Hello,

We film football and athletics for broadcasters, and build most of our own field equipment. We need the flying unit for our four-winch rope system: a cable-suspended stadium camera, remotely aimed and stabilised. We expect to build ten a year. It is a premium tool, so a steady picture and safety come before price.

Our ropes are 2.5 mm thick, have optical fibre inside, and must not bend tighter than 20 mm radius under load. Each can pull 1.2 kN. They arrive from 10° below to 60° above the plane of their attachment, and up to 40° to either side. That plane can slope by 30° while the camera stays upright. An emergency stop brakes the unit at up to 1 g sideways.

Camera and lens weigh up to 5 kg. The body is 68 mm wide, 100 high and 117 long, with 1/4-20 and 3/8-16 threads below and two M4 threads on top. The lens is 222 mm long with a 160 × 118 mm hood. Our lens accessories fit standard 15 mm rods.

The camera must look from straight down to 75° up, pan 150° each way and roll 50° each way. All three should reach 150°/s within half a second. No play may show at the long end of the zoom.

It must run four hours on our 14.4 V, 130 Wh V-mount packs. The whole unit may weigh 26 kg and stand 1.6 m high, so that two people can rig it and it travels upright in our van.

It works outdoors in showers, above players and spectators. No single slack clamp may drop the camera, and the stop button at the winches must also cut the motors on board.

Our workshop is a small machine shop with two fitters. At this volume we will not pay for moulds or casting patterns.

Regards,
Head of field equipment

---

**1. Load cases: a snatched rope and an emergency stop**

Each rope pulls 1.2 kN, and two opposite ropes may carry that alone. I size hung parts for 3 g downward, for a snatched rope, and for the brief's 1 g sideways. A 5 kg camera then weighs 5 × 9.81 × 3 = 147 N.

**2. A balanced mast, not a pendulum**

The simple layout hangs the camera below the ropes. With its tilt axis 500 mm down, a 1 g stop would put 5 × 9.81 × 0.5 = 25 N m on the gimbal from the camera alone, and the picture would swing. So a mast passes through the gimbal, with the batteries in a pod on top as counterweight.

- The pod's deck stands 463 mm above the gimbal. A shorter mast would need more dead weight.
- Sixteen steel trim plates, 2.2 kg in all, bring the mass centre about 19 mm below the gimbal (estimate), so gravity draws the mast upright without power, as far as gear friction lets it.
- The chosen camera kit weighs 3.7 kg. A 5 kg one lowers the centre to about 50 mm. A 1 g stop then asks 20.6 × 9.81 × 0.05 = 10 N m.
- The mast is 32 × 27 mm tube. The 8 kg pod puts 8 × 9.81 × 0.45 = 35 N m on about 900 mm³ beside the 16 mm lead port, or 39 MPa.

**3. Rope ends that spare the fibre**

A small thimble or a knot under full load would kink the fibre. Each rope instead takes four turns on a 48 mm groove, a 25 mm bend radius at the rope's centre. At a friction of 0.1 the turns leave 1200 / e^(0.1 × 8π) = 97 N for the stopper knot. The fibre leaves rope 1 before the knot.

Each ring sits between two 3 mm plates of 7075. At the 6 mm pin they carry 1200 / (2 × 3 × 12) = 17 MPa. The arm rises from -15° to 75° on a knuckle that swivels 45° each way, so it follows the rope.

The frame is an open square of 10 × 20 mm bars. Two opposite ropes bend it by 424 N × 96 mm = 41 N m, or 122 MPa, about a quarter of 7075's yield.

**4. Gears in the narrow gimbal**

A ring turns in the frame for pitch, and the mast hub turns in the ring for roll, each by 35° to both sides. The head's belt stage would put a motor 71 mm from the axis, outside the ring's side at 57.5 mm. A toothed sector needs only a fan: the pitch one fits the 17 mm gap between ring and frame, and the roll one sits on the hub's end.

- Pitch: 0.04 N m × 139 × 0.8 × 5 × 0.95 = 21.1 N m continuous, against the 10 N m above. Roll, at 6:1, gives 25.4 N m.
- Teeth are module 0.8 in case-hardened 16MnCr5. Each pinion has a bush at its outer end.
- Gear backlash remains. Four oil dampers and the head's gyro loops stand between it and the picture.

**5. One play-free joint, used three times**

Pan, tilt and roll share a hollow shaft in two 6805 bearings, preloaded by unequal spacers and a locked nut. A strain wave gearhead and a 5:1 toothed belt drive it, because planetary play would show at full zoom.

- Torque is 0.04 × 50 × 0.7 × 5 × 0.95 = 6.6 N m continuous. Pan is the heaviest: 12 kg at 0.2 m is 0.48 kg m², and 150°/s in 0.5 s asks 0.48 × 5.2 = 2.5 N m.
- Speed is 7500 / 50 / 5 = 30 rpm, or 180°/s.
- The pan bearings in a 1 g stop, and the roll bearings in a 3 g snatch, see about 30 N m. They stand 16 mm apart: 30 / 0.016 = 1.9 kN each, against a static rating near 2.6 kN.

**6. Two yoke arms**

A one-sided yoke is lighter and easier to load. But 8 kg at 3 g, 184 mm from the bearings, gives 43 N m and 2.7 kN on each bearing, which is too much. Two arms share 235 N instead. They are milled channels with screwed covers, which hide the leads. The idle bearing housing is stainless steel, to balance the tilt drive opposite.

**7. A cage that balances the camera**

Four 15 mm tubes carry the camera between a top and a base bridge, the short pair 88 mm apart beside it. At that distance the long pair would take only lens accessories that clamp a single rod, so it stands above the camera, at the usual 60 mm. The camera slides on the tubes to balance tilt, but only 4 mm back before it meets the cage plate. A 5 kg kit, with its extra 1.3 kg about 60 mm ahead of the tilt axis, then leaves (1.3 × 60 - 5 × 4) × 9.81 / 1000 = 0.6 N m for the tilt motor. The cage sits 17 mm above and 4.5 mm beside the roll axis, which balances this camera in roll.

**8. Second holds above the crowd**

The split hub clamps the mast, a screw keys it, and a collar with two more screws rests on the hub. Spring pins hold the rods in the cage plate and stop the base bridge from leaving its rods. Tab washers lock the joint nuts.

Only its mount ring holds the lens to the camera, so a 2 mm steel wire also ties it to the top bridge. The wire's noose lies in the lens's 84 mm neck and can't pass the 88 mm ring behind it. At 3 g the 2 kg lens pulls 2 × 9.81 × 3 = 59 N, and such a wire holds over 2 kN.

**9. Power and leads**

Average draw is estimated at 110 W. Four packs give 520 / 110 = 4.7 h; three would give 3.5 h. Two in series, twice over, make 28.8 V. Drives and electronics have separate rails, and a contact opened by the winch stop cuts the drive rail without software. Power and data pass down the mast, through a slip ring and the hollow shafts. The video fibre runs outside and limits pan to 180° each way.

**Making, at ten a year**

- Frame, gimbal and pulley brackets: milled 7075. Housings, yoke and cage: milled 6061, except the stainless idle housing. Inside corners suit ordinary cutters.
- Flat plates and covers: laser-cut, with precise holes drilled or reamed in jigs.
- Shafts, rope rings and bearing spacers: turned. Mast, rods and cradle spacers: sawn from drawn tube.
- Sectors and pinions: hobbed and case-hardened.
- Weather covers: printed PA12, with walls about 2 mm thick. No moulds.
- Bought: motors, belts, bearings, encoders, slip ring, dampers, battery plates, tether wire and camera kit.

**Assembly and service**

1. Build the gimbal into the frame, fit the rope arms and proof-load them.
2. Build the pan unit, match its spacers, lock its nut and fit the mast.
3. Pass the mast up through hub and collar, then key and clamp it.
4. Bolt on the pod.
5. Bolt the yoke arms to the pan housing. Build the cradle with its tilt and roll drives on the bench, tension the belts, and hang it in the yoke.
6. Fit cage and camera, tie the lens to the top bridge, balance them, bolt the trim plates to the pod, then fit batteries and cover.

For service the pan lid slides up the plain mast, and four screws free the pod cover.

**Check against the brief**

- Rope pull 1.2 kN: met by calculation for ropes near the frame's plane; steep pulls also bend its side bars upward at the 14 mm trunnion holes, which has to be worked out, then tested in the proof load.
- Rope bend 20 mm: met on the ring, 25 mm, and for the fibre in use; missed at the rope's end, which bends tighter at its hole, under about 97 N, or 1200 / e^(0.05 × 8π) = 342 N should wet rope halve the friction. A clamp on the ring must take the larger pull before the hole, and on rope 1 behind the fibre's exit, with the knot as second hold; its shape and its grip on wet rope have to be worked out.
- Rope angles: missed in one corner. The arms follow -15° to 75° and 45° sideways, but at 60° rise and 30° slope together a rope can stand vertical, and would touch the pod. The frame's ears must reach further out; how far has to be worked out for all rope angles, and the frame then bends more.
- Slope 30°: met, 35° on both axes.
- 1 g stop: met by calculation for the mast, 39 MPa against a yield near 240, and for the pan bearings. Once the stop button has cut the drives, only friction, dampers and end stops hold the mast's swing: 1 g draws a free mast toward 45°, past its 35° stops. The blow on their pins has to be worked out, then tested.
- Payload 5 kg: met for load and torque, with the lower mass centre and the tilt imbalance described above.
- Camera and threads: met.
- 15 mm rods: met for accessories that clamp one rod or both, 2 × 30 = 60 mm apart. The pair lies 64 + 32 = 96 mm above the lens axis, not the usual 85 mm: missed for an accessory that must centre on the lens and can't be set 11 mm further out. Such a one needs an offset bracket, not drawn yet; whether the client uses any is still to be asked.
- Aim: met by calculation, 100° down, 90° up, pan 180° and roll 60° each way; the hood's narrow way past the pan cover is to be tested.
- 150°/s in half a second: met by calculation, 180°/s available.
- No visible play: to be tested.
- Four hours: 4.7 h estimated; to be tested.
- Mass 26 kg: about 23 kg estimated, or 24.3 kg with a 5 kg kit, 12 kg for each of two riggers. That leaves 1.7 kg for the parts still missing; to be weighed with them.
- Height 1.6 m: met, about 1.37 m down to the slack lens lead.
- Upright travel: missed; it has no feet, so in the van it must hang by its frame. A stand must carry the frame and steady the mast; its footing has to be worked out.
- Showers: missed so far. Pod, pan housing and head drives are covered, but the gimbal's motors and encoders, the gyro, the lens converter, the camera and its lens are bare; they must get rain covers, then a spray test.
- Slack clamp: met by the second holds; how the tether catches the lens, and whether it leaves the focus ring behind the noose free to turn, is to be tested.
- Stop button: provided; to be tested.
- No moulds or patterns: met.
- Small shop, two fitters: hours for ten a year have to be worked out; hobbing and case-hardening need an outside shop.
- Price: not costed.

The gimbal gears are greased but unguarded, and can crush a finger. A printed guard must cover each mesh; its room beside the frame has to be worked out.

Still open: no axis has a brake; whether the gimbal needs one depends on the blow on its stops. Pan has no hard stop to protect its fibre; one that allows 180° each way must be added. Another camera may sit out of balance in roll, where 10 mm costs 0.5 N m. Clearances are small: about 1 mm between hood and pan cover, so a camera slid forward cannot use the whole tilt and roll range, and 0.5 mm between pitch bracket and frame. Both need checking on every unit, and how far a camera may slide and still reach 75° up and 50° roll has to be worked out.

**Not yet fit to fly**

The model below still lacks the longer ears, rope clamps, gear guards, rain covers, pan stop and stand. Each of them holds up its release.

design.py (build123d, millimetres) builds the pieces and their assembly, and ends with product, the parts list, where each made piece names the folder of its shop programs. Its other words: bodies: what moves as one, the first standing still; joins: how the copies of a body hold; joints: a tree, each at 0 in the pose drawn; stops: copies that meet at the end of a range; loops: pins that close a linkage; couples: gears, screws, belts and cables; cables: drawn only; order: each copy with the way it comes from, and how far; show: about six seconds of the product at work; stands: false if it is held, hung or bolted down; mounted: what a wall, door or bench holds; part_of: the larger machine; yearly: how many are made in a year; spec: the ratings, loads, sizes and flows of such a product; drives: what moves each axis; tools: tool points with their payload. Part 1 of 5:

FILE: design.py
"""Flying unit of a four-rope stadium camera: rope frame, mast gimbal, battery pod and three-axis head."""

import math

from build123d import *


# ---- Pose
HANG = 683  # gimbal centre above the lowest corner of the lens hood
MAST_LEAN, GIMBAL_YAW, HEAD_YAW = 8, 22, -17
MAST_PITCH, MAST_ROLL, TILT_DOWN, CAMERA_ROLL = 0, 33, 26, 5
ARM_BEARINGS, ARM_RISES = (45, 135, 225, 315), (42, 13, 17, 37)

# ---- Ranges, from the middle position
GIMBAL_SWING, PAN_SWING, TILT_RANGE, ROLL_SWING = 35, 180, (-90, 100), 60
ARM_SWING, ARM_RANGE = 45, (-15, 75)

# ---- Screws and fits
PITCH = {2: 0.4, 2.5: 0.45, 3: 0.5, 4: 0.7, 5: 0.8, 6: 1, 8: 1.25}
CLEAR = {2: 2.4, 2.5: 2.9, 3: 3.4, 4: 4.5, 5: 5.5}
HEAD_ROOM = {2: 4.4, 3: 6.5, 4: 8, 5: 10}
LEAD = 0.5  # lead-in of seats, spigots and shaft ends
PLAY = 0.1  # of a tongue in its channel, each side
SKIN = 2  # wall of the printed covers
TUBE_PLAY, BUSH_TIGHT = 0.2, 0.04  # across: of a bore on drawn tube, and of a wrapped bush or a spring pin in its seat
DOWEL_D, DOWEL_L, DOWEL_TIGHT, DOWEL_FREE, DOWEL_ROOM = 4, 14, 3.98, 4.02, 1.5  # its two reamed holes, and the room under its tip
DOWEL_SLOT = (5, 4.2)  # of a plate's second dowel, along the line of the two

# ---- Rope frame and arms
FRAME_OUT, FRAME_IN, FRAME_H = 101, 91, 20
CORNER_OUT, CORNER_STEP, CORNER_IN = 120, 113, 106  # along the diagonal
FRAME_FILLET = 3.2  # of the hollow corners; the pitch bracket swings past one of them
SWIVEL_AT, EAR_R, EAR_T = 124, 9, 12
SWIVEL_D, SWIVEL_SEAT, SWIVEL_BUSH_L, SWIVEL_FLANGE, SWIVEL_FLANGE_T = 8, 10, 5.5, 15, 1
KNUCKLE_L, KNUCKLE_W, KNUCKLE_H, KNUCKLE_SLOT = 20, 18.6, 25, EAR_T + 2 * (SWIVEL_FLANGE_T + PLAY)
PIN_D, PIN_L, BUSH_D, BUSH_L = 6, 25, 8, 10
ARM_L, ARM_H, ARM_T = 103, 18, 3
ROPE_RING_D, ROPE_RING_BORE, ROPE_RING_W, ROPE_GROOVE_D, ROPE_GROOVE_W, ROPE_RING_CHORD = 52, 43, 19, 48, 15, 13
ROPE_RING_UP, ROPE_D, ROPE_PULL = 24, 2.5, 1200  # the pull in newtons
ROPE_RING_BOLTS = [(-7, -17.5), (7, -17.5)]
ROPE_TURNS, ROPE_ON, ROPE_OFF, ROPE_HOLE = 4, -6, 4.4, 3.2  # where across the groove the turns start and end
SPOOL_AT, SPOOL_D, ARM_LUG, ARM_WASHER = (28, 64), 14, (22, 6), (12, 4.3, 1)
COUPLER, COUPLER_UP, COUPLER_FLANGE_T = (24, 9, 13), 15, 1.5
UPRIGHT_H, UPRIGHT_TOP, UPRIGHT_FOOT, UPRIGHT_LEG, UPRIGHT_BAR, UPRIGHT_T, UPRIGHT_SCREW = 93, 23, 43, 6, 9, 7, 37

# ---- Gimbal
RING_X, RING_Y, RING_H, RING_END_T, RING_SCREW = 66, 57.5, 22, 8, 7  # X, Y: to the inner faces
RING_TONGUE_W, RING_TONGUE_L = 4, 2  # of the ends, in grooves of the sides
SMALL_BEARING, SMALL_SEAT = (12, 24, 6), 23.98  # 6901-2RS in an N7 seat
TRUNNION_D, TRUNNION_FLANGE, TRUNNION_FLANGE_T, TRUNNION_SCREW, TRUNNION_COLLAR, TRUNNION_STUB_L = 14, 32, 4, 12, 15.5, 28
MAGNET_D, MAGNET_H, SENSOR_SCREW = 6, 3, (14, 5.5)
MODULE, PINION_TEETH, PITCH_TEETH, ROLL_TEETH, BACKLASH = 0.8, 17, 85, 102, 0.06
SECTOR_T, SECTOR_HALF_TEETH, SECTOR_BOSS, SECTOR_BOSS_T, SECTOR_PLAY = 10, {PITCH_TEETH: 11, ROLL_TEETH: 13}, 32, 6, 0.1
PINION_HUB, PINION_FOOT, PINION_FACE, PINION_END, PINION_JOURNAL = 11.4, 3, (8.5, 19), 24.3, 7.92  # heights from the motor's face
PINION_BUSH, BRACKET_R, BRACKET_FRONT, BRACKET_WALL_AT, BRACKET_SPIGOT, ROLL_BRACKET_H = (8, 10, 5), 17.5, 4.5, 19.4, 14, 29
STOP_D, STOP_L, STOP_SEAT, STOP_PLAY, STOP_SUNK, PITCH_STOP, ROLL_STOP = 6, 12, 5.98, 0.6, 4, 26, 32  # pins, and their distances from the axes
PITCH_CENTRES, ROLL_CENTRES = (MODULE * (PINION_TEETH + z) / 2 for z in (PITCH_TEETH, ROLL_TEETH))
PITCH_SECTOR_SCREWS, ROLL_SECTOR_SCREWS = [(25.5, -5), (25.5, 5)], [(x, y) for x in (-13, 13) for y in (-5.5, 5.5)]
HUB_D, HUB_H, HUB_BAR, HUB_END, HUB_EAR, HUB_SCREW, HUB_PAD, SLIT = 44, 20, 20, 47.5, 36, 29, (36, 11), 1.5
HUB_NOSE_R, HUB_NOSE_L = 6, 23.5  # the rounded edges of the arm that turns behind the pitch motor
CRANK, CRANK_BOSS, DAMPER_EYE, DAMPER_OFF = 20, 7, 6, 4
PITCH_DAMPER_TOP, ROLL_DAMPER_TOP = (17, 69), (12, 88)  # the pitch dampers hang lower, so that the leaning mast passes them
PITCH_DAMPER_L, ROLL_DAMPER_L, DAMPER_STROKE = 69, 88.5, 12.5  # between the eyes at mid-stroke; each way

# ---- Gearmotor, of one size on all five axes
MOTOR_D, MOTOR_L, MOTOR_PILOT, MOTOR_PCD, MOTOR_SHAFT, MOTOR_SHAFT_L, MOTOR_FLAT = 32, 52, 16, 26, 6, 20, 0.5
D_BORE = MOTOR_SHAFT + 0.05  # of pinions and pulleys
MOTOR_TORQUE, MOTOR_RPM, STAGE_EFFICIENCY = 0.04, 7500, 0.95  # N m, at 1.6 A; the efficiency of a belt or spur stage
HEAD_GEARHEAD, GIMBAL_GEARHEAD = (50, 0.7, 2.2), (139, 0.8, 6)  # ratio, efficiency, and the peak in N m at the board's limit: 2.5 A in the head, 2.2 A in the gimbal

# ---- Mast and pod (heights from the gimbal centre)
MAST_D, MAST_BORE, MAST_FOOT, MAST_TOP, MAST_PORT, MAST_PORT_D = 32, 27, -148, 420, 50, 16
MAST_LEADS = [(3.5, -2.5, 2.5), (3.5, 2.5, 2.5), (2, -3.5, -2), (2, 3.5, -2), (2, 0, -4.5)]  # holes of the port's grommet: diameter, across, up
FOOT_SCREW_AT, FOOT_SPIGOT_L, FOOT_BORE = -139, 30, 14
SEAL_D, SEAL_H, SEAL_TIGHT = 40, 6, 0.4  # V-ring VA-32
COLLAR_D, COLLAR_H = HUB_D, 10
MAST_KEYS, MAST_KEY_D = [(0, 0), ((HUB_H + COLLAR_H) / 2, 135), ((HUB_H + COLLAR_H) / 2, 225)], 5.2  # screws of hub and collar that enter the mast: height, bearing
NECK_D, NECK_FOOT, NECK_FLANGE, NECK_FLANGE_T, NECK_PCD, NECK_PORT, NECK_BOLTS = 54, 333, 76, 8, 65, 443, [(345, 0), (385, 90)]
NECK_SET_SCREWS = [(345, 225), (405, 225)]
POD_D, POD_RIM, POD_H, POD_DOME, POD_EDGE, BOWL_H, BOWL_FLAT, BOWL_RIM = 285, 463, 70, 6, 8, 36, 65, 10.5
DECK_D, DECK_T, DECK_PCD = 266, 8, 220
BATTERY, BATTERY_AT = (110, 82, 48), (56, -42)
V_PLATE, V_PLATE_SCREWS, V_SCREW_SUNK, V_CONTACTS = (96, 64, 11), [(-30, -22), (40, 24)], 2, (10, -26)
V_LEVER, V_LEVER_T, V_LEVER_ROOT, V_BARB, V_BUTTON = 10, 3, 28, (-16, -6, 0.7), (16, 11, 12)  # release lever; its barb: from, to, height
V_WEDGE = (40, 22, 32, 4)  # V-mount wedge, between two bought units: length, tip, heel, height
TRIM_FROM, TRIM_TO, TRIM_GAP, TRIM_T, TRIM_STACK, TRIM_SCREWS = 3, 62, 3, 8, 4, [(16, -104), (48, -102)]
POD_UNITS_FROM, SWITCH_AT, FIBRE_WAY = 40, 52, 42  # from the mast
AXIS_BOARD, MAIN_BOARD, HEAD_BOARD, BOARD_T, BOARD_EDGE, BOARD_SPACER = (60, 44), (84, 58), (46, 54), 1.6, 3.5, 3
AXIS_PLUGS = {"bus 1": (6, -1, 7.5), "bus 2": (6, -1, -7.5), "motor": (8, 1, 6.5)}  # sockets on the boards' short edges: ways, end, place along it
MAIN_PLUGS = {"pack 1": (4, -1, 16), "pack 2": (4, 1, 16), "pack 3": (4, 1, 4.5), "pack 4": (4, -1, 4.5), "bus": (6, -1, -12), "trunk": (10, 1, -11.5)}
HEAD_PLUGS = {"trunk": (10, 0, 20), "pan": (6, -14, 7), "tilt": (6, -14, -6), "supply": (4, -8, -19)}  # upright sockets: ways, x, y
OUTLETS = {"lens": (14, 11), "converter": (14, 3), "radio": (1, -3), "service 1": (14, -5), "service 2": (14, -13)}  # small sockets of the head board
ENCODER_SOCKET, UNIT_SOCKET, STOP_SOCKET, SWITCH_SOCKET = -9, -14, (24.5, -23.5), -14
SMALL_SOCKET_H, SMALL_PLUG_H = 4.2, 7.3  # JST GH: lying, and upright with its plug
PLUG_PITCH, HEADER, PLUG_OUT, LATCH = 3, (9.9, 3.65, 7.4), 7.7, (11, 3.4, 10.3)  # Micro-Fit 3.0: header's depth, width over its pitches and height; what the mated plug stands out
PLUG_MOUTH, PEG_IN, PEG_D, PEG_PAIRS = 8.9, 4.58, 3, {8: 2.36, 10: 3.85}  # first pins and pegs from the edge
MEDIA, MEDIA_SCREW = (60, 40, 12), 34

# ---- Head joint, the same for pan, tilt and roll: z runs toward the load from the back of the bearing seat
BIG_BEARING = (25, 37, 7)  # 6805-2RS
SEAT_L, SEAT_LIP_D, BLOCK_T, BLOCK_W, PLATE_PCD = 23, 34, 25, 56, 50
PRELOAD = 0.1  # the outer spacer's length over the inner's: the plate clamps the outer rings, and the nut preloads the pair back to back
LOAD_FACE, FLANGE_D, FLANGE_T, FLANGE_PCD, PILOT_D, PILOT_L = 36, 52, 7, 42, 20, 2
SHAFT_BORE, SHAFT_SHOULDER, HUB_BACK, NUT_D, NUT_H, NUT_PITCH, THREAD_L, RELIEF_W, RELIEF_D = 16, 28.6, -20, 38, 7, 1.5, 10, 3, 22.6
TAB_WASHER, TAB_T, TAB_W, TABS = (32, 42), 1.25, 5, 13  # MB5
KEY_W, KEY_L, KEY_AT, KEY_SUNK = 4, 10, -10, 2.5
HEAD_STOP, HEAD_STOP_SUNK, PLATE_DOWEL_ANGLE = 22.5, 3.5, 22
BELT_PITCH, BELT_W, BELT_AT, BELT_BACK, BELT_LAND = 3, 15, -16.5, 0.8, 0.38  # HTD 3M
WHEEL_TEETH, PULLEY_TEETH, GROOVE_D, GROOVE_SUNK = 80, 16, 2, 0.25
WHEEL_RIM_BORE, WHEEL_HUB, WHEEL_WEB = 68, 36, (-19, -15)
HEAD_BELT, PAN_BELT = 100, 128  # teeth
PLATE_T, DRIVE_R, LOBE, COVER_SCREW, COVER_DEPTH, MOTOR_ANGLE, PAN_MOTOR_ANGLE, TENSION = 4, 51, 22, 46, 50, 50, 25, 1
PULLEY_FLANGE, PULLEY_BEARING, PULLEY_SEAT, PULLEY_WALL_AT, PULLEY_WALL = 17.5, (5, 13, 4), 12.99, 25.8, 5  # 695-2RS in an M7 seat
PORT_D, PORT_ALONG, PORT_AT, PORT_LEADS, DRAIN_D = 16, 24, -32, [(4, -1.5), (2, 3)], 3  # holes of its grommet: diameter, place
CAP_R, CAP_L, CAP_SCREW = 19, 55, 15
SCALE_OUT, SCALE_IN, SCALE_T, SCALE_PILOT_L, READER_AT, READER_ANGLE, READER_SCREW, READER_FOOT = 64, 50, 2, 1.5, 28, 135, 6.5, 5
BOARD_AT, BOARD_BOSS = 43, 4.5
SLIP_RING_L, SLIP_ROTOR_D, SLIP_ROTOR_L = 56, 8, 10
COVER_BOX, COVER_BOX_AT = (30, 30, 32), (74, -31, -33)  # the box on a drive cover, square to the joint's block

# ---- Pan housing and yoke (heights from the gimbal centre)
PAN_BACK, PAN_H, PAN_FLOOR, PAN_WALL, LID_H, PAN_COVER_H = -190, 30, 5, 4, 30, 39
PAN_X, PAN_Y, PAN_CORNER, PAN_LOBE, LOBE_LEDGE = 88, 52, 20, (130, 27, 72), 9  # lobe: its end, front and back
PAN_POSTS, PAN_BOARD_AT, HEAD_BOARD_AT, STANDOFF_L = [(-80, -20), (-80, 20), (38, -44), (74, 64)], (-52, 0), (57, 0), 25
BRICK, BRICK_SCREW, GASKET_T, GASKET_ROOM = (26, 51, 11), 30, 1, 0.8
PAN_PLATE_W, PAN_PLATE_EARS = 32, [(23, -70), (24, 130), (24, 190)]  # screws round the motor: distance, bearing
LID_PANELS, COVER_PANEL, PANEL_T = [(22, 66, 14, 26), (-62, -34, 8, 16)], (28, 20), 1.2  # raised panels; on the lid's front: left, right, bottom, top
PAN_DRAINS = [(-76, 0), (72, -30), (116, 58)]
FAIRLEAD, PAN_CABLE_WAY, CABLE_WAY_D = (0, -55), (-24, 39), 12
SOCKET_HEIGHTS, SOCKET_D = (10.5, 23), 8
YOKE_OUT, YOKE_W, YOKE_DEPTH, YOKE_WALL, YOKE_COVER_T = 196, 25, 30, 2.5, 2
YOKE_SHOULDER, YOKE_STUB_H, YOKE_ELBOW, YOKE_END, TILT_AT = 117, 27, -318, -440, -500
TOP_TONGUE_L, END_TONGUE_L, TONGUE_RELIEF = 23, 30, 5.4
TOP_BOLTS, ELBOW_BOLT, END_BOLTS = [(97, -177), (106, -177)], (178, -334), [(183.5, -418), (183.5, -432)]
PERF_D, PERF_STEP, PERF_ROW, SIDE_PERF_D, SIDE_PERF_STEP = 4.5, 7, 6.2, 7, 11
CLINCH_D = 5.4
LEAD_HOLE, LEAD_BORE = SIDE_PERF_D, 5  # the grommets of single leads
UNIT_SCREWS = (-362, -388)
CONVERTER, CONVERTER_AT = (22, 64, 88), -397
RADIO, RADIO_AT, AERIAL_OUT, AERIAL_L, AERIAL_SPLAY = (26, 36, 42), -373, 31, 285, 5

# ---- Cradle (from the tilt axis) and camera cage; the lens looks toward -y
CRADLE_OUT, CRADLE_W, CRADLE_H, CRADLE_NOSE, CRADLE_CORNER, ROLL_BACK = YOKE_OUT - LOAD_FACE, 20, 40, 29, 34, 160
ROLL_BLOCK_X, ROLL_TONGUE_L, CRADLE_BOLTS = 30, 28, [(40, ROLL_BACK - BLOCK_T / 2), (51, ROLL_BACK - BLOCK_T / 2), (146, ROLL_BACK - CRADLE_CORNER - 14), (146, 32)]
NOSE_HOLES, NOSE_HOLE_D, HOLE_PLUG_D = (-8, 8), 6, 10
CAGE_OFFSET = (4.5, -13, 17)  # of the cage from the crossing of the axes: camera and lens then balance in roll, and with the roll drive in tilt
CRADLE_SPACER, CRADLE_SPACER_L = 6.5, CRADLE_H - 2 * YOKE_COVER_T
ROD_D, ROD_BORE, ROD_Z, LONG_ROD, SHORT_ROD = 15, 11, 64, 300, 150  # standard 15 mm rods
ROD_X = {ROD_Z: 30, -ROD_Z: 44}  # of the long pair, 60 apart for lens accessories, and of the short pair beside the camera
ROD_PIN_D, ROD_PIN_L = 3, 20
CAGE_BACK, CAGE_T, CLAMP_H, CLAMP_EAR, CLAMP_SCREW = 115, 12, 22, 16, 11.5
CAGE_WEB, CAGE_BAR, CAGE_HUB, CAGE_HUB_WALL, CAGE_HUB_FLOOR, CAGE_SPOT = 74, 8, 56, 3, 6, (11, 1)
CAMERA_SOCKETS, CAMERA_SOCKET_Z, CAMERA_SOCKET_D, CAMERA_SOCKET_L = (-17, 0, 17), 19, 9.6, 15  # supply, and two BNC
TOP_BRIDGE_AT, TOP_BRIDGE_L, BASE_BRIDGE_AT, BASE_BRIDGE_L, BRIDGE_T, TOP_SCREW = 0, 16, 40, 38, 8, 12
TRIPOD_SCREWS = [(9.525, 1.588, -8), (6.35, 1.27, 12)]  # 3/8-16 and 1/4-20 UNC: diameter, pitch, place
CAMERA_W, CAMERA_FRONT, CAMERA_BACK, CAMERA_TOP, CAMERA_BASE, LENS_Z = 68, -18, 99, 28, -72, -32
LENS_L, HOOD_W, HOOD_H, HOOD_L, MOUNT_D = 222, 160, 118, 52, 42
GYRO, GYRO_AT, GYRO_PCD, GYRO_ANGLES = (46, 30, 72), 66, 84, (MOTOR_ANGLE - 15, MOTOR_ANGLE + 15)

UP, DOWN = (Align.CENTER, Align.CENTER, Align.MIN), (Align.CENTER, Align.CENTER, Align.MAX)
X, Y, Z = Vector(1, 0, 0), Vector(0, 1, 0), Vector(0, 0, 1)


# ======================================================================== features
def on(origin, way=Z, across=None):
    """A place whose z points along way."""
    return Location(Plane(origin, x_dir=across, z_dir=way))


def polar(r, angle):
    return r * math.cos(math.radians(angle)), r * math.sin(math.radians(angle))


def circle_of(pcd, angles=(45, 135, 225, 315)):
    return [polar(pcd / 2, a) for a in angles]


def above(points, z):
    return [Pos(x, y, z) for x, y in points]


def below(points, z):
    return [on((x, y, z), -Z) for x, y in points]


def radial(r, z, angle):
    return on((*polar(r, angle), z), (*polar(1, angle), 0), Z)


def drill(d, depth, places, lead=0):
    """Holes from places, against their z."""
    with Locations(*places):
        Cylinder(d / 2, depth, align=DOWN, mode=Mode.SUBTRACT)
        if lead:
            Cone(d / 2, d / 2 + lead, lead, align=DOWN, mode=Mode.SUBTRACT)


def tap(m, depth, places):
    """Blind threads; the tap drill runs three pitches deeper."""
    drill(m - PITCH[m], depth + 3 * PITCH[m], places)
    drill(m, depth, places)


def countersink(m, depth, places):
    """Clearance holes for ISO 10642 screws."""
    drill(CLEAR[m], depth, places, 1.12 * m - CLEAR[m] / 2)


def corners(sketch, hollow):
    """The hollow or the outstanding corners of a sketch."""
    found = []
    for face in sketch.faces():
        ends = [(e @ t, (e % t) * (1 - 2 * t)) for e in face.edges() for t in (0, 1)]
        for vertex in face.vertices():
            between = sum((away for p, away in ends if (p - Vector(vertex)).length < 1e-4), Vector())
            if between.length > 0.1 and face.is_inside(Vector(vertex) + between.normalized() * 0.05) != hollow:
                found.append(vertex)
    return found


def inset(points, by):
    """An anticlockwise polygon with each side moved inward."""
    spots = [Vector(*p) for p in points]
    normals = [Z.cross((b - a).normalized()) for a, b in zip(spots, spots[1:] + spots[:1])]
    return [tuple(p + (m + n) * (by / (1 + m.dot(n))))[:2] for p, m, n in zip(spots, normals[-1:] + normals, normals)]


def turned(profile):
    """The half section (r, z) of a round piece."""
    with BuildSketch(Plane.XZ) as section:
        Polygon(*profile, align=None)
    return section.sketch.faces()[0]


def sleeve(outer, inner, length, edge=0.2):
    with BuildPart() as part:
        Cylinder(outer / 2, length, align=UP)
        Cylinder(inner / 2, length, align=UP, mode=Mode.SUBTRACT)
        if edge:
            chamfer(part.edges().filter_by(GeomType.CIRCLE), edge)
    return part.part


def tooth_gap(teeth):
    """The room between two involute teeth of 20 degrees, centred on +x."""
    pitch_r = MODULE * teeth / 2
    base, root, tip = pitch_r * math.cos(math.radians(20)), pitch_r - 1.25 * MODULE, pitch_r + 1.25 * MODULE
    involute = lambda r: math.tan(a := math.acos(min(base / r, 1))) - a
    flank = lambda r, side: polar(r, side * math.degrees((math.pi * MODULE / 2 + BACKLASH) / (2 * pitch_r) + involute(r) - involute(pitch_r)))
    start = max(base, root)
    with BuildSketch() as gap:
        with BuildLine():
            for side in (1, -1):
                ThreePointArc(flank(start, side), flank((2 * start + tip) / 3, side), flank(tip, side))
                if start > root:
                    Line(flank(root, side), flank(start, side))
            Line(flank(root, 1), flank(root, -1))
            Line(flank(tip, 1), flank(tip, -1))
        make_face()
    return gap.sketch


def d_bore():
    """Slides on a motor's shaft, with its flat toward +x."""
    with BuildSketch() as section:
        Circle(D_BORE / 2)
        with Locations((D_BORE / 2, 0)):
            Rectangle(2 * MOTOR_FLAT, MOTOR_SHAFT, mode=Mode.SUBTRACT)
    return section.sketch


def perforation(a, b, step=PERF_STEP, rows=(-PERF_ROW, 0, PERF_ROW)):
    """Staggered rows of points along the line from a to b."""
    a, run = Vector(*a), Vector(*b) - Vector(*a)
    along = run.normalized()
    spots = [a + along * step * (k + i % 2 / 2) + along.cross(Z) * row for i, row in enumerate(rows) for k in range(int(run.length / step) + 1 - i % 2)]
    return [(p.X, p.Y) for p in spots]


def board_holes(size):
    return [(i * (size[0] / 2 - BOARD_EDGE), j * (size[1] / 2 - BOARD_EDGE)) for i in (-1, 1) for j in (-1, 1)]


def pitch_radius(teeth):
    return teeth * BELT_PITCH / (2 * math.pi)


def belt_span(teeth):
    """Distance between the shafts at which a belt of so many teeth is taut."""
    big, small, span = pitch_radius(WHEEL_TEETH), pitch_radius(PULLEY_TEETH), 100
    for _ in range(30):
        a = math.asin((big - small) / span)
        span = (teeth * BELT_PITCH - big * (math.pi + 2 * a) - small * (math.pi - 2 * a)) / (2 * math.cos(a))
    return span


HEAD_SPAN, PAN_SPAN = belt_span(HEAD_BELT), belt_span(PAN_BELT)
SQUARE = (0, 90, 180, 270)
FLANGE_SCREWS = circle_of(FLANGE_PCD, (30, 150, 210, 330))


# ======================================================================== rope frame
def octagon(half, diagonal):
    cut = diagonal * math.sqrt(2) - half
    return [(half, -cut), (half, cut), (cut, half), (-cut, half), (-half, cut), (-half, -cut), (-cut, -half), (cut, -half)]


def make_rope_frame():
    with BuildPart() as part:
        with BuildSketch() as plan:
            Polygon(*octagon(FRAME_OUT, CORNER_OUT), align=None)
            with PolarLocations(SWIVEL_AT - EAR_R / 2, 4, 45):
                SlotCenterToCenter(EAR_R, 2 * EAR_R)
            Polygon(*octagon(FRAME_IN, CORNER_IN), align=None, mode=Mode.SUBTRACT)
            fillet(corners(plan, True), FRAME_FILLET)
        extrude(amount=FRAME_H / 2, both=True)
        for side in (1, -1):  # the ears are thinned for the knuckles
            with BuildSketch(Plane.XY.offset(side * EAR_T / 2)):
                with PolarLocations(CORNER_STEP + 15, 4, 45):
                    Rectangle(30, 80)
            extrude(amount=side * FRAME_H, mode=Mode.SUBTRACT)
        drill(SWIVEL_SEAT, EAR_T, above(circle_of(2 * SWIVEL_AT), EAR_T / 2), LEAD)
        bar = FRAME_OUT - FRAME_IN
        drill(TRUNNION_D, bar, [radial(FRAME_OUT, 0, a) for a in (0, 180)], LEAD)
        drill(3, bar, [on((s * FRAME_OUT, y, 0), X * s) for s in (1, -1) for y in (-TRUNNION_SCREW, TRUNNION_SCREW)])
        drill(CLEAR[4], bar, PITCH_SECTOR_HOLES)
        drill(CLEAR[3], FRAME_H, above(UPRIGHT_SCREWS, FRAME_H / 2))
    return part.part


UPRIGHT_SCREWS = [(i * (FRAME_IN + UPRIGHT_T / 2), j * UPRIGHT_SCREW) for i in (1, -1) for j in (1, -1)]
PITCH_SECTOR_HOLES = [on((FRAME_OUT, -y, z), X) for y, z in PITCH_SECTOR_SCREWS]


def make_knuckle():
    """Swivels on the frame's ear about z; the arm rises about y."""
    with BuildPart() as part:
        with BuildSketch(Plane.XZ):
            with Locations((KNUCKLE_L, 0)):
                Circle(KNUCKLE_H / 2)
                Rectangle(KNUCKLE_L + KNUCKLE_W / 2, KNUCKLE_H, align=(Align.MAX, Align.CENTER))
            with Locations((EAR_R + 2.5, 0)):
                RectangleRounded(30, KNUCKLE_SLOT, 3.2, align=(Align.MAX, Align.CENTER), mode=Mode.SUBTRACT)
        extrude(amount=KNUCKLE_W / 2, both=True)
        with BuildSketch():
            with Locations((KNUCKLE_L, 0)):
                SlotCenterToCenter(2 * KNUCKLE_L, KNUCKLE_W)
        extrude(amount=KNUCKLE_H, both=True, mode=Mode.INTERSECT)
        drill(SWIVEL_D, KNUCKLE_H, [Pos(0, 0, KNUCKLE_H / 2)], LEAD)
        drill(BUSH_D, KNUCKLE_W, [on((KNUCKLE_L, KNUCKLE_W / 2, 0), Y)], LEAD)
    return part.part


ARM_BOLTS = [(x, 0) for x in SPOOL_AT] + [(ARM_L + x, ROPE_RING_UP + y) for x, y in ROPE_RING_BOLTS]


def make_arm_plate():
    half = ARM_H / 2
    lug = [(SPOOL_AT[1] - ARM_LUG[0] / 2, -half), (SPOOL_AT[1], -half - ARM_LUG[1]), (SPOOL_AT[1] + ARM_LUG[0] / 2, -half)]
    with BuildPart() as part:
        with BuildSketch() as side:
            Polygon((0, -half), *lug, (ARM_L + 14, -half), (ARM_L + 21, 0), (ARM_L + 21, half + 4), (ARM_L - 16, half + 4), (ARM_L - 26, half), (0, half), align=None)
            fillet(side.vertices().filter_by_position(Axis.X, 1, 2 * ARM_L), 4)
            Circle(half)
            with Locations(*ARM_BOLTS):
                Circle(CLEAR[4] / 2, mode=Mode.SUBTRACT)
            Circle(PIN_D / 2, mode=Mode.SUBTRACT)
        extrude(amount=ARM_T)
    return part.part


def rope_ring_section():
    r, g, w, gw = ROPE_RING_D / 2, ROPE_GROOVE_D / 2, ROPE_RING_W / 2, ROPE_GROOVE_W / 2
    return [(0, -w), (r - LEAD, -w), (r, LEAD - w), (r, -gw), (g, -gw), (g, gw), (r, gw), (r, w - LEAD), (r - LEAD, w), (0, w)]


def make_rope_ring():
    """The rope comes in on the arm's centre line and takes its turns in the groove; its end passes the hole, and is knotted in the eye."""
    w = ROPE_RING_W / 2
    with BuildPart() as part:
        revolve(turned(rope_ring_section()), Axis.Z)
        with BuildSketch() as eye:
            Circle(ROPE_RING_BORE / 2)
            with Locations((0, -ROPE_RING_CHORD)):
                Rectangle(ROPE_RING_D, ROPE_RING_D, align=(Align.CENTER, Align.MAX), mode=Mode.SUBTRACT)
            fillet(eye.vertices().group_by(Axis.Y)[0], 5.5)
        extrude(amount=w, both=True, mode=Mode.SUBTRACT)
        drill(CLEAR[4], ROPE_RING_W, above(ROPE_RING_BOLTS, w))
        drill(ROPE_HOLE, ROPE_GROOVE_D / 2, [radial(ROPE_GROOVE_D / 2, ROPE_OFF, 270)], LEAD)
    return part.part


def make_arm_spool():
    """Holds the arm plates apart."""
    with BuildPart() as part:
        Cylinder(SPOOL_D / 2, ROPE_RING_W)
        chamfer(part.edges().filter_by(GeomType.CIRCLE), LEAD)
        Hole(CLEAR[4] / 2)
    return part.part


def upright_outline(foot):
    """The trapezoid that carries a damper's upper pin."""
    leg, under = UPRIGHT_LEG, UPRIGHT_H - UPRIGHT_BAR
    half = lambda y: UPRIGHT_FOOT + (UPRIGHT_TOP - UPRIGHT_FOOT) * (y - FRAME_H / 2) / (UPRIGHT_H - FRAME_H / 2)
    with BuildSketch() as outline:
        Polygon((-UPRIGHT_FOOT, FRAME_H / 2), (UPRIGHT_FOOT, FRAME_H / 2), (UPRIGHT_TOP, UPRIGHT_H), (-UPRIGHT_TOP, UPRIGHT_H), align=None)
        fillet(outline.vertices().group_by(Axis.Y)[-1], 5)
        side = [(half(foot) - leg - 10, foot), (half(foot + 12) - leg, foot + 12), (half(under) - leg, under)]
        Polygon(*side, *[(-x, y) for x, y in side[::-1]], align=None, mode=Mode.SUBTRACT)
    return outline.sketch


def make_frame_upright():
    with BuildPart() as part:
        with BuildSketch() as side:
            add(upright_outline(FRAME_H / 2 + 5))
            with Locations(PITCH_DAMPER_TOP):  # lug
                Circle(4.5)
                Rectangle(7.5, 9, align=(Align.MIN, Align.CENTER))
            fillet(corners(side, True), 3.2)
        extrude(amount=UPRIGHT_T)
        drill(3, UPRIGHT_T, above([PITCH_DAMPER_TOP], UPRIGHT_T))
        tap(3, 11, [on((s * UPRIGHT_SCREW, FRAME_H / 2, UPRIGHT_T / 2), -Y) for s in (1, -1)])
    return part.part


# ======================================================================== gimbal
BRACKET_SCREWS = circle_of(MOTOR_PCD, (90, 180, 270))
PITCH_MOTOR_SCREWS, ROLL_MOTOR_SCREWS = ([(x - centres, y) for x, y in BRACKET_SCREWS] for centres in (PITCH_CENTRES, ROLL_CENTRES))
ROLL_DAMPER_PIN = (-ROLL_DAMPER_TOP[0], ROLL_DAMPER_TOP[1])
RING_SCREWS = [(i * (RING_X + RING_END_T / 2), j * RING_SCREW) for i in (1, -1) for j in (1, -1)]
SENSOR_SCREWS = [(i * SENSOR_SCREW[0], SENSOR_SCREW[1]) for i in (-1, 1)]


def make_ring_side():
    """Long side of the gimbal ring, with its upright; z runs outward from the inner face."""
    outer, width = SMALL_BEARING[1:]
    with BuildPart() as part:
        with BuildSketch() as side:
            add(upright_outline(RING_H / 2 + 4))
            Rectangle(2 * (RING_X + RING_END_T), RING_H)
            Circle(outer / 2 + 4.5)
            with Locations((-ROLL_CENTRES, 0)):
                SlotCenterToCenter(MOTOR_PCD - 7, 18, rotation=90)
            fillet(corners(side, True), 3.2)
        extrude(amount=UPRIGHT_T)
        drill(SMALL_SEAT, width, [on((0, 0, 0), -Z)], LEAD)
        drill(outer - 3, UPRIGHT_T, [Pos(0, 0, UPRIGHT_T)])
        drill(BRACKET_SPIGOT, UPRIGHT_T, below([(-ROLL_CENTRES, 0)], 0), LEAD)
        drill(CLEAR[3], UPRIGHT_T, above(ROLL_MOTOR_SCREWS + RING_SCREWS, UPRIGHT_T))
        drill(HEAD_ROOM[3], 2, above(ROLL_MOTOR_SCREWS, UPRIGHT_T))
        with BuildSketch():
            with Locations((RING_X + RING_END_T, 0), (-RING_X - RING_END_T, 0)):
                SlotCenterToCenter(2 * RING_END_T, RING_TONGUE_W)
        extrude(amount=RING_TONGUE_L + 2 * PLAY, mode=Mode.SUBTRACT)
        drill(10, UPRIGHT_T, above([(28, 0), (-28, 0), (42, 0), (56, 0)], UPRIGHT_T))
        drill(2.5, UPRIGHT_T, above(SENSOR_SCREWS, UPRIGHT_T))
        drill(3, UPRIGHT_T, above([ROLL_DAMPER_PIN], UPRIGHT_T))
        drill(CLEAR[5], UPRIGHT_T, above([ROLL_DAMPER_TOP], UPRIGHT_T))  # the key reaches the opposite pin through it
    return part.part


def make_ring_end(tongued=True):
    """Short side of the gimbal ring: pitch bearing, motor seat, stop pin and damper crank."""
    outer, width = SMALL_BEARING[1:]
    with BuildPart() as part:
        with BuildSketch() as side:
            Rectangle(2 * (RING_Y + RING_TONGUE_L), RING_H)
            Circle(outer / 2 + 4.5)
            with Locations((-PITCH_CENTRES, 0)):
                SlotCenterToCenter(MOTOR_PCD - 9, 18, rotation=90)
            fillet(corners(side, True), 5.5)
        extrude(amount=RING_END_T)
        if tongued:
            with BuildSketch():
                with GridLocations(2 * RING_Y + RING_TONGUE_L, RING_H + RING_TONGUE_W - PLAY / 2, 2, 2):
                    Rectangle(RING_TONGUE_L, RING_H)
            extrude(amount=RING_END_T, mode=Mode.SUBTRACT)
        with Locations((CRANK, 0, RING_END_T)):
            Cylinder(4, CRANK_BOSS, align=UP)
        drill(SMALL_SEAT, width, [Pos(0, 0, RING_END_T)], LEAD)
        drill(outer - 3, RING_END_T, [Pos(0, 0, RING_END_T)])
        drill(MOTOR_PILOT, RING_END_T, below([(-PITCH_CENTRES, 0)], 0), LEAD)
        drill(CLEAR[3], RING_END_T, above(PITCH_MOTOR_SCREWS, RING_END_T))
        drill(STOP_SEAT, RING_END_T, above([(-PITCH_STOP, 0)], RING_END_T), LEAD)
        drill(10, RING_END_T, above([(38, 0)], RING_END_T))
        drill(2.5, RING_END_T, above(SENSOR_SCREWS, RING_END_T))
        drill(3, RING_END_T + CRANK_BOSS, above([(CRANK, 0)], RING_END_T + CRANK_BOSS))
        tap(3, 6, [on((i * RING_Y, j * RING_SCREW, RING_END_T / 2), X * i) for i in (1, -1) for j in (1, -1)])
    return part.part


MAST_KEY_SCREWS = [radial(HUB_D / 2, z, a) for z, a in MAST_KEYS]


def make_mast_hub():
    """Split clamp, keyed to the mast by a screw, with the two roll trunnions' arms."""
    far = HUB_END - SECTOR_T
    with BuildPart() as part:
        with BuildSketch() as plan:
            Circle(HUB_D / 2)
            with Locations((0, (far - HUB_END) / 2)):
                Rectangle(HUB_BAR, far + HUB_END)
            Rectangle(HUB_EAR, HUB_BAR, align=(Align.MAX, Align.CENTER))
            with Locations((0, far)):
                Rectangle(*HUB_PAD, align=(Align.CENTER, Align.MAX))  # pad for the sector
            with Locations((0, -HUB_END)):
                Rectangle(CRANK + 4.5, 9, align=(Align.MAX, Align.MIN))  # crank
            fillet(corners(plan, True), 3.2)
            Rectangle(HUB_EAR, SLIT, align=(Align.MAX, Align.CENTER), mode=Mode.SUBTRACT)
        extrude(amount=HUB_H / 2, both=True)
        with BuildSketch(Plane.XZ.offset(HUB_END)):
            Rectangle(HUB_BAR / 2, HUB_H, align=(Align.MIN, Align.CENTER))
            RectangleRounded(HUB_BAR, HUB_H, HUB_NOSE_R, mode=Mode.SUBTRACT)
        extrude(amount=-HUB_NOSE_L, mode=Mode.SUBTRACT)
        drill(MAST_D, HUB_H, [Pos(0, 0, HUB_H / 2)], LEAD)
        drill(TRUNNION_D, HUB_END, [on((0, far, 0), Y), on((0, -HUB_END, 0), -Y)], LEAD)  # reamed in line
        drill(4, 14, [on((x, far, z), Y) for x, z in ROLL_SECTOR_SCREWS])
        drill(3, 9, [on((-CRANK, -HUB_END, 0), -Y)])
        drill(5, HUB_BAR, [on((-HUB_SCREW, HUB_BAR / 2, 0), Y)])
        drill(CLEAR[5], HUB_BAR / 2, [on((-HUB_SCREW, HUB_BAR / 2, 0), Y)])
        drill(5, 8, MAST_KEY_SCREWS[:1])
    return part.part


def make_pitch_trunnion():
    """Flange on the frame's outer face at z = 0; the journal carries the encoder's magnet."""
    j, d, f, t = SMALL_BEARING[0] / 2, TRUNNION_D / 2, TRUNNION_FLANGE / 2, TRUNNION_FLANGE_T
    shoulder, tip = RING_X + RING_END_T - FRAME_OUT, RING_X + 1 - FRAME_OUT
    with BuildPart() as part:
        revolve(turned([(0, tip), (j - LEAD, tip), (j, tip + LEAD), (j, shoulder), (d - 0.3, shoulder), (d, shoulder + 0.3), (d, 0), (f, 0), (f, t - 1), (f - 1, t), (0, t)]), Axis.Z)
        drill(MAGNET_D + 0.1, MAGNET_H, below([(0, 0)], tip))
        drill(CLEAR[3], t, above([(-TRUNNION_SCREW, 0), (TRUNNION_SCREW, 0)], t))
    return part.part


def make_roll_trunnion():
    """The stub is pressed 0.04 tight into the hub, up to the collar at z = 0."""
    j, d, s = SMALL_BEARING[0] / 2, TRUNNION_COLLAR / 2, TRUNNION_D / 2 + 0.02
    shoulder, tip = RING_Y - HUB_END, RING_Y + UPRIGHT_T - 1 - HUB_END
    with BuildPart() as part:
        revolve(turned([(0, -TRUNNION_STUB_L), (s - LEAD, -TRUNNION_STUB_L), (s, 1 - TRUNNION_STUB_L), (s, 0), (d, 0), (d, shoulder), (j, shoulder), (j, tip - LEAD), (j - LEAD, tip), (0, tip)]), Axis.Z)
        drill(MAGNET_D + 0.1, MAGNET_H, [Pos(0, 0, tip)])
    return part.part


def sector_outline(teeth, hub, hobbed):
    """A fan of teeth about +x, with a gap on its centre line."""
    count = SECTOR_HALF_TEETH[teeth]
    half, tip = count * 360 / teeth, MODULE * (teeth / 2 + 1)
    with BuildSketch() as outline:
        with BuildLine():
            Polyline(polar(tip, -half), polar(tip - 5, -half), (0, -hub))
            Polyline(polar(tip, half), polar(tip - 5, half), (0, hub))
            ThreePointArc(polar(tip, -half), (tip, 0), polar(tip, half))
            ThreePointArc((0, -hub), (-hub, 0), (0, hub))
        make_face()
        if hobbed:
            with PolarLocations(0, 2 * count + 1, -half, 2 * half, endpoint=True):
                add(tooth_gap(teeth), mode=Mode.SUBTRACT)
    return outline.sketch


def stop_groove(r, pin=STOP_D, ends=(-GIMBAL_SWING, GIMBAL_SWING)):
    """The stop pin runs in it, and meets its ends at the ends of the joint's range."""
    short = math.degrees(STOP_PLAY / 2 / r)
    with BuildSketch() as groove:
        with BuildLine(mode=Mode.PRIVATE) as path:
            CenterArc((0, 0), r, ends[0] + short, ends[1] - ends[0] - 2 * short)
        SlotArc(path.wire(), pin + STOP_PLAY)
    return groove.sketch


def make_pitch_sector(hobbed=True):
    """The teeth lie toward the gimbal ring, and the boss on the frame"""
    top = SECTOR_T + SECTOR_BOSS_T
    with BuildPart() as part:
        extrude(sector_outline(PITCH_TEETH, 11, hobbed), SECTOR_T, dir=Z)
        with BuildSketch(Plane.XY.offset(SECTOR_T)):
            add(sector_outline(PITCH_TEETH, 11, False))
            Circle(SECTOR_BOSS, mode=Mode.INTERSECT)
        extrude(amount=SECTOR_BOSS_T, dir=Z)
        extrude(stop_groove(PITCH_STOP), STOP_SUNK, dir=Z, mode=Mode.SUBTRACT)
        drill(TRUNNION_D + SECTOR_PLAY, top, [Pos(0, 0, top)], LEAD)
        drill(4, top, above(PITCH_SECTOR_SCREWS, top))
    return part.part


def make_roll_sector(hobbed=True):
    with BuildPart() as part:
        extrude(sector_outline(ROLL_TEETH, 19.5, hobbed), SECTOR_T, dir=Z)
        with BuildSketch(Plane.XY.offset(SECTOR_T)):
            add(stop_groove(ROLL_STOP))
        extrude(amount=STOP_SUNK, dir=-Z, mode=Mode.SUBTRACT)
        drill(TRUNNION_D + SECTOR_PLAY, SECTOR_T, [Pos(0, 0, SECTOR_T)], LEAD)
        countersink(4, SECTOR_T, above(ROLL_SECTOR_SCREWS, SECTOR_T))
        drill(3, SECTOR_T, above([(CRANK, 0)], SECTOR_T))
    return part.part


PINION_SCREW_AT = (PINION_FOOT + PINION_FACE[0]) / 2


def pinion_section(bore, stock=0):
    """Hub, teeth and journal; the journal keeps so much stock for the grinder."""
    b, h, j, tip, (low, high) = bore / 2, PINION_HUB / 2, PINION_JOURNAL / 2 + stock, MODULE * (PINION_TEETH / 2 + 1), PINION_FACE
    return [(b, PINION_FOOT), (h - 0.3, PINION_FOOT), (h, PINION_FOOT + 0.3), (h, low), (tip, low), (tip, high - 0.3), (tip - 0.3, high), (j, high), (j, PINION_END - 0.3 - stock), (j - 0.3 - stock, PINION_END), (b, PINION_END)]


def make_pinion():
    """The flat in its bore carries the torque, and the set screw keeps it in place; z = 0 is the motor's face"""
    with BuildPart() as part:
        revolve(turned(pinion_section(0)), Axis.Z)
        extrude(d_bore(), PINION_END, dir=Z, mode=Mode.SUBTRACT)
        with BuildSketch(Plane.XY.offset(PINION_FACE[0])):
            with PolarLocations(0, PINION_TEETH):
                add(tooth_gap(PINION_TEETH))
        extrude(amount=PINION_FACE[1] - PINION_FACE[0], dir=Z, mode=Mode.SUBTRACT)
        drill(3, PINION_HUB / 2, [radial(PINION_HUB / 2, PINION_SCREW_AT, 0)])
    return part.part


def pinion_bracket(foot, top, reach=0):
    """Bridges a pinion and carries its journal in a bush; z runs from the motor's face, and x toward the joint, where the wall reaches on so far."""
    with BuildSketch() as back:
        Circle(BRACKET_R)
        with Locations((BRACKET_FRONT, 0)):
            Rectangle(BRACKET_R, 2 * BRACKET_R, align=(Align.MIN, Align.CENTER), mode=Mode.SUBTRACT)
    with BuildPart() as part:
        with BuildSketch(Plane.XY.offset(foot)):
            add(back.sketch)
            with Locations((BRACKET_R / 2, 0)):
                SlotCenterToCenter(BRACKET_R, MOTOR_PILOT, mode=Mode.SUBTRACT)
        extrude(amount=BRACKET_WALL_AT - foot)
        with BuildSketch(Plane.XY.offset(BRACKET_WALL_AT)) as wall:
            add(back.sketch)
            with Locations((reach / 2, 0)):
                SlotCenterToCenter(reach, BRACKET_SPIGOT - 1) if reach else Circle(BRACKET_SPIGOT / 2)
            fillet(corners(wall, True), 4.2 if reach else 3.2)
        extrude(amount=top - BRACKET_WALL_AT)
    return part.part


PITCH_BRACKET_H = BRACKET_WALL_AT + PINION_BUSH[2]


def make_pitch_bracket():
    with BuildPart() as part:
        add(pinion_bracket(RING_END_T, PITCH_BRACKET_H))
        drill(PINION_BUSH[1], PITCH_BRACKET_H, [Pos(0, 0, PITCH_BRACKET_H)], LEAD)
        countersink(3, PITCH_BRACKET_H, above(BRACKET_SCREWS, PITCH_BRACKET_H))
    return part.part


def make_roll_bracket():
    """Holds the roll motor off the ring's side, and carries the stop pin"""
    top, reach = ROLL_BRACKET_H + PILOT_L, ROLL_CENTRES - ROLL_STOP
    with BuildPart() as part:
        add(pinion_bracket(0, ROLL_BRACKET_H, reach))
        with Locations((0, 0, ROLL_BRACKET_H)):
            Cylinder(BRACKET_SPIGOT / 2 - 0.02, PILOT_L, align=UP)
        drill(PINION_BUSH[1], top, [Pos(0, 0, top)], LEAD)
        drill(STOP_SEAT, ROLL_BRACKET_H, above([(reach, 0)], ROLL_BRACKET_H), LEAD)
        drill(CLEAR[3], ROLL_BRACKET_H, above(BRACKET_SCREWS, ROLL_BRACKET_H))
    return part.part


# ======================================================================== mast and pod
FOOT_SCREWS = [radial(MAST_D / 2, FOOT_SCREW_AT, a) for a in SQUARE]  # under the pan lid, which slides up the plain mast to open


def make_mast():
    with BuildPart() as part:
        with BuildSketch(Plane.XY.offset(MAST_FOOT)):
            Circle(MAST_D / 2)
            Circle(MAST_BORE / 2, mode=Mode.SUBTRACT)
        extrude(amount=MAST_TOP - MAST_FOOT)
        drill(CLEAR[5], 6, FOOT_SCREWS)
        drill(MAST_KEY_D, 12, MAST_KEY_SCREWS)
        drill(CLEAR[5], MAST_D, [radial(MAST_D / 2, z, a) for z, a in NECK_BOLTS])
        drill(MAST_PORT_D, 8, [radial(MAST_D / 2, MAST_PORT, 90)])
    return part.part


def make_safety_collar():
    """Rests on the hub; its screws stand in holes of the mast."""
    with BuildPart() as part:
        add(sleeve(COLLAR_D, MAST_D + TUBE_PLAY, COLLAR_H, LEAD))
        drill(5, 8, [Pos(0, 0, -HUB_H / 2) * p for p in MAST_KEY_SCREWS[1:]])
    return part.part


def make_mast_foot():
    """Plugs the mast's lower end; z = 0 is the pan shaft's flange."""
    f, s, b = FLANGE_D / 2, (MAST_BORE - TUBE_PLAY) / 2, FOOT_BORE / 2
    seat, recess, pilot = MAST_FOOT - PAN_BACK - LOAD_FACE, PILOT_L + 1.5, PILOT_D / 2 + 0.02
    top = seat + FOOT_SPIGOT_L
    with BuildPart() as part:
        revolve(turned([(pilot + LEAD, 0), (f - LEAD, 0), (f, LEAD), (f, seat - LEAD), (f - LEAD, seat), (s, seat), (s, top - 1), (s - 1, top), (b, top), (b, recess), (pilot, recess), (pilot, LEAD)]), Axis.Z)
        drill(CLEAR[4], seat, above(FLANGE_SCREWS, seat))
        drill(5, 11, [Pos(0, 0, -PAN_BACK - LOAD_FACE) * p for p in FOOT_SCREWS])
    return part.part


def make_pod_neck():
    n, f, m, b, under = NECK_D / 2, NECK_FLANGE / 2, (MAST_D + TUBE_PLAY) / 2, MAST_BORE / 2, POD_RIM - NECK_FLANGE_T
    with BuildPart() as part:
        revolve(turned([(m + LEAD, NECK_FOOT), (n - 1.5, NECK_FOOT), (n, NECK_FOOT + 1.5), (n, under), (f, under), (f, POD_RIM - LEAD), (f - LEAD, POD_RIM), (b, POD_RIM), (b, MAST_TOP), (m, MAST_TOP), (m, NECK_FOOT + LEAD)]), Axis.Z)
        drill(5, NECK_FLANGE_T, above(circle_of(NECK_PCD), POD_RIM))
        drill(14, n, [radial(n, NECK_PORT, a) for a in (0, 90, 270)])  # cable ways
        bolts = [radial(n, z, a) for z, a in NECK_BOLTS]
        drill(5, NECK_D, bolts)
        drill(CLEAR[5], n, bolts)
        drill(HEAD_ROOM[5], 6, bolts)
        drill(5, n - m + 1, [radial(n, z, a) for z, a in NECK_SET_SCREWS])  # the bolts carry the pod; set screws take up the play
    return part.part


def spots(places, points):
    return [((p * Pos(x, y)).position.X, (p * Pos(x, y)).position.Y) for p in places for x, y in points]


BATTERY_PLACES = [Rot(0, 0, a) * Pos(*BATTERY_AT, POD_RIM + DECK_T) for a in SQUARE]
MAIN_PLACE, PITCH_BOARD_PLACE, MEDIA_PLACE, ROLL_BOARD_PLACE = (Rot(0, 0, a) * on((POD_UNITS_FROM + size[1] / 2, 0, POD_RIM), -Z, Y) for a, size in zip(SQUARE, (MAIN_BOARD, AXIS_BOARD, MEDIA, AXIS_BOARD)))
POD_BOARD_HOLES = spots([MAIN_PLACE], board_holes(MAIN_BOARD)) + spots([PITCH_BOARD_PLACE, ROLL_BOARD_PLACE], board_holes(AXIS_BOARD))
MEDIA_HOLES = spots([MEDIA_PLACE], [(-MEDIA_SCREW, 0), (MEDIA_SCREW, 0)])
BOWL_SCREWS = circle_of(DECK_PCD, SQUARE)
BATTERY_WAYS, TRIM_HOLES = spots(BATTERY_PLACES, [V_CONTACTS]), spots([Rot(0, 0, a) for a in SQUARE], TRIM_SCREWS)
SWITCH_PLACE = Rot(0, 0, -45) * on((SWITCH_AT, 0, -BOWL_H), -Z, Y)


def make_pod_deck():
    with BuildPart() as part:
        with BuildSketch():
            Circle(DECK_D / 2)
            Circle(MAST_BORE / 2, mode=Mode.SUBTRACT)
            for d, points in ((CLEAR[3], BOWL_SCREWS), (5, TRIM_HOLES), (4, spots(BATTERY_PLACES, V_PLATE_SCREWS)), (2.5, POD_BOARD_HOLES + MEDIA_HOLES)):
                with Locations(*points):
                    Circle(d / 2, mode=Mode.SUBTRACT)
        extrude(amount=DECK_T)
        countersink(5, DECK_T, above(circle_of(NECK_PCD), DECK_T))
        drill(10, DECK_T, below(BATTERY_WAYS, 0), 2 * LEAD)
    return part.part

def make_trim_weight():
    """Stacked beside each battery, as many as hang the mast's centre of mass about 20 below the gimbal with the camera in use"""
    with BuildPart() as part:
        with BuildSketch() as plan:
            with Locations((TRIM_FROM, BATTERY_AT[1] - BATTERY[1] / 2 - TRIM_GAP)):
                Rectangle(TRIM_TO - TRIM_FROM, DECK_D, align=(Align.MIN, Align.MAX))
            Circle(DECK_D / 2 - TRIM_GAP, mode=Mode.INTERSECT)
            fillet(plan.vertices(), 4)
        extrude(amount=TRIM_T)
        drill(CLEAR[5], TRIM_T, above(TRIM_SCREWS, TRIM_T))
    return part.part


POD_SCREWS = [radial(POD_D / 2, 5.5, a) for a in SQUARE]


def make_pod_bowl():
    """Shallow cone under the deck."""
    r, n, lip = POD_D / 2, NECK_D / 2 + 0.4, POD_D / 2 - SKIN - 0.4
    with BuildPart() as part:
        revolve(turned([(n, -BOWL_H), (BOWL_FLAT, -BOWL_H), (r, -SKIN - 0.5), (r, 0), (lip, 0), (lip, BOWL_RIM), (lip - SKIN, BOWL_RIM), (lip - SKIN, 0), (lip - 10, 0), (lip - 10, -SKIN - 1.5), (BOWL_FLAT, SKIN - BOWL_H), (n, SKIN - BOWL_H)]), Axis.Z)
        with Locations(*above(BOWL_SCREWS, 0)):
            Cylinder(4, 14, align=DOWN)
        with Locations(*[p * Pos(0, 0, -SKIN - 0.6) for p in POD_SCREWS]):
            Box(10, 12, 6.2, align=DOWN)
        with Locations(SWITCH_PLACE):
            Box(19.2, 12.9, 12, mode=Mode.SUBTRACT)
        drill(2.3, 9, above(BOWL_SCREWS, 0))
        drill(5, 9, POD_SCREWS)
        drill(10, BOWL_H + 1, above([polar(FIBRE_WAY, 225)], 0))  # fibre lead
    return part.part


def make_pod_cover():
    with BuildPart() as part:
        for wall, mode in ((0, Mode.ADD), (SKIN, Mode.SUBTRACT)):
            r, h = POD_D / 2 - wall, POD_H - wall
            with BuildSketch(Plane.XZ) as section:
                with BuildLine():
                    Polyline((0, h + POD_DOME), (0, 0), (r, 0), (r, h))
                    TangentArc((0, h + POD_DOME), (r, h), tangent=(1, 0))
                make_face()
                fillet(section.vertices().group_by(Axis.X)[-1].sort_by(Axis.Y)[-1], POD_EDGE - wall)
            revolve(axis=Axis.Z, mode=mode)
        drill(CLEAR[4], 2 * SKIN, POD_SCREWS)
    return part.part


def edge_sockets(size, plugs):
    """Ways and place of each: on the board's top, with the mouth at the origin, facing x."""
    return {name: (ways, on((end * size[0] / 2, y, BOARD_T), Z, X * end)) for name, (ways, end, y) in plugs.items()}


AXIS_SOCKETS = edge_sockets(AXIS_BOARD, AXIS_PLUGS)
MAIN_SOCKETS = edge_sockets(MAIN_BOARD, MAIN_PLUGS) | {"switch": (2, on((SWITCH_SOCKET, MAIN_BOARD[1] / 2, BOARD_T), Z, Y))}
HEAD_SOCKETS = {name: (ways, on((x, y + HEADER[2] / 2, BOARD_T + HEADER[0]), -Y, Z)) for name, (ways, x, y) in HEAD_PLUGS.items()}


def bare_board(size, sockets=()):
    pegs = [spot for ways, place in sockets for spot in spots([place], {(-PEG_IN, s * PEG_PAIRS.get(ways, 0)) for s in (1, -1)})]
    with BuildPart() as part:
        Box(*size, BOARD_T, align=UP)
        drill(2.7, BOARD_T, above(board_holes(size), BOARD_T))
        if pegs:
            drill(PEG_D, BOARD_T, above(pegs, BOARD_T))
    return part.part


def make_main_board():
    return bare_board(MAIN_BOARD, MAIN_SOCKETS.values())


def make_axis_board():
    return bare_board(AXIS_BOARD, AXIS_SOCKETS.values())


def make_head_board():
    return bare_board(HEAD_BOARD)


# ======================================================================== head joint
def flanged_shaft(tail):
    """Flange, pilot and shoulder that the driven and the idle shafts share; tail runs on from the bore's far end to the bearing seat."""
    f, p, b, s = FLANGE_D / 2, PILOT_D / 2, SHAFT_BORE / 2, SHAFT_SHOULDER / 2
    top, under = LOAD_FACE + PILOT_L, LOAD_FACE - FLANGE_T
    return turned([*tail, (tail[-1][0], SEAT_L), (s, SEAT_L), (s, under), (f - LEAD, under), (f, under + LEAD), (f, LOAD_FACE - LEAD), (f - LEAD, LOAD_FACE), (p, LOAD_FACE), (p, top - LEAD), (p - LEAD, top), (b + LEAD, top), (b, top - LEAD)])


SHAFT_END, NUT_AT, IDLE_END = HUB_BACK - THREAD_L, HUB_BACK - TAB_T - NUT_H, SEAT_L - BIG_BEARING[2] - 2
STOP_DOWEL = Pos(0, HEAD_STOP, LOAD_FACE)


def make_joint_shaft():  # M25 x 1.5 for the KM5 nut, slotted for its MB5 washer
    r, b, g = BIG_BEARING[0] / 2, SHAFT_BORE / 2, RELIEF_D / 2
    with BuildPart() as part:
        revolve(flanged_shaft([(b, SHAFT_END + LEAD), (b + LEAD, SHAFT_END), (r - 1, SHAFT_END), (r, SHAFT_END + 1), (r, HUB_BACK), (g, HUB_BACK), (g, HUB_BACK + RELIEF_W), (r, HUB_BACK + RELIEF_W)]), Axis.Z)
        drill(4, FLANGE_T, above(FLANGE_SCREWS, LOAD_FACE))
        drill(DOWEL_TIGHT, FLANGE_T, [STOP_DOWEL])
        with BuildSketch(Plane((r - KEY_SUNK, 0, 0), Z, X)):
            with Locations((KEY_AT, 0)):
                SlotOverall(KEY_L, KEY_W)
            with Locations((SHAFT_END, 0)):
                SlotCenterToCenter(2 * THREAD_L, TAB_W + 0.6)
        extrude(amount=KEY_W, mode=Mode.SUBTRACT)
    return part.part


def make_idle_shaft():  # the seat has 0.03 of play, for retaining compound
    r, b = BIG_BEARING[0] / 2 - 0.015, SHAFT_BORE / 2
    with BuildPart() as part:
        revolve(flanged_shaft([(b, IDLE_END + LEAD), (b + LEAD, IDLE_END), (r - 1, IDLE_END), (r, IDLE_END + 1)]), Axis.Z)
        drill(4, FLANGE_T, above(FLANGE_SCREWS, LOAD_FACE))
    return part.part


SPACER_L, SPACER_BORE = SEAT_L - 2 * BIG_BEARING[2], SEAT_LIP_D - 0.5
INNER_SPACER_L, OUTER_SPACER_L = SPACER_L - PRELOAD / 2, SPACER_L + PRELOAD / 2


def make_inner_spacer():
    """Its rib keeps it in the middle of the outer spacer until the shaft is in"""
    with BuildPart() as part:
        add(sleeve(SHAFT_SHOULDER, BIG_BEARING[0] + 0.1, INNER_SPACER_L, 0.3))
        with Locations((0, 0, 1)):
            add(sleeve(SPACER_BORE - 0.6, SHAFT_SHOULDER - 1, INNER_SPACER_L - 2, 0))
    return part.part


def make_outer_spacer():
    return sleeve(BIG_BEARING[1] - 0.1, SPACER_BORE, OUTER_SPACER_L, 0.3)
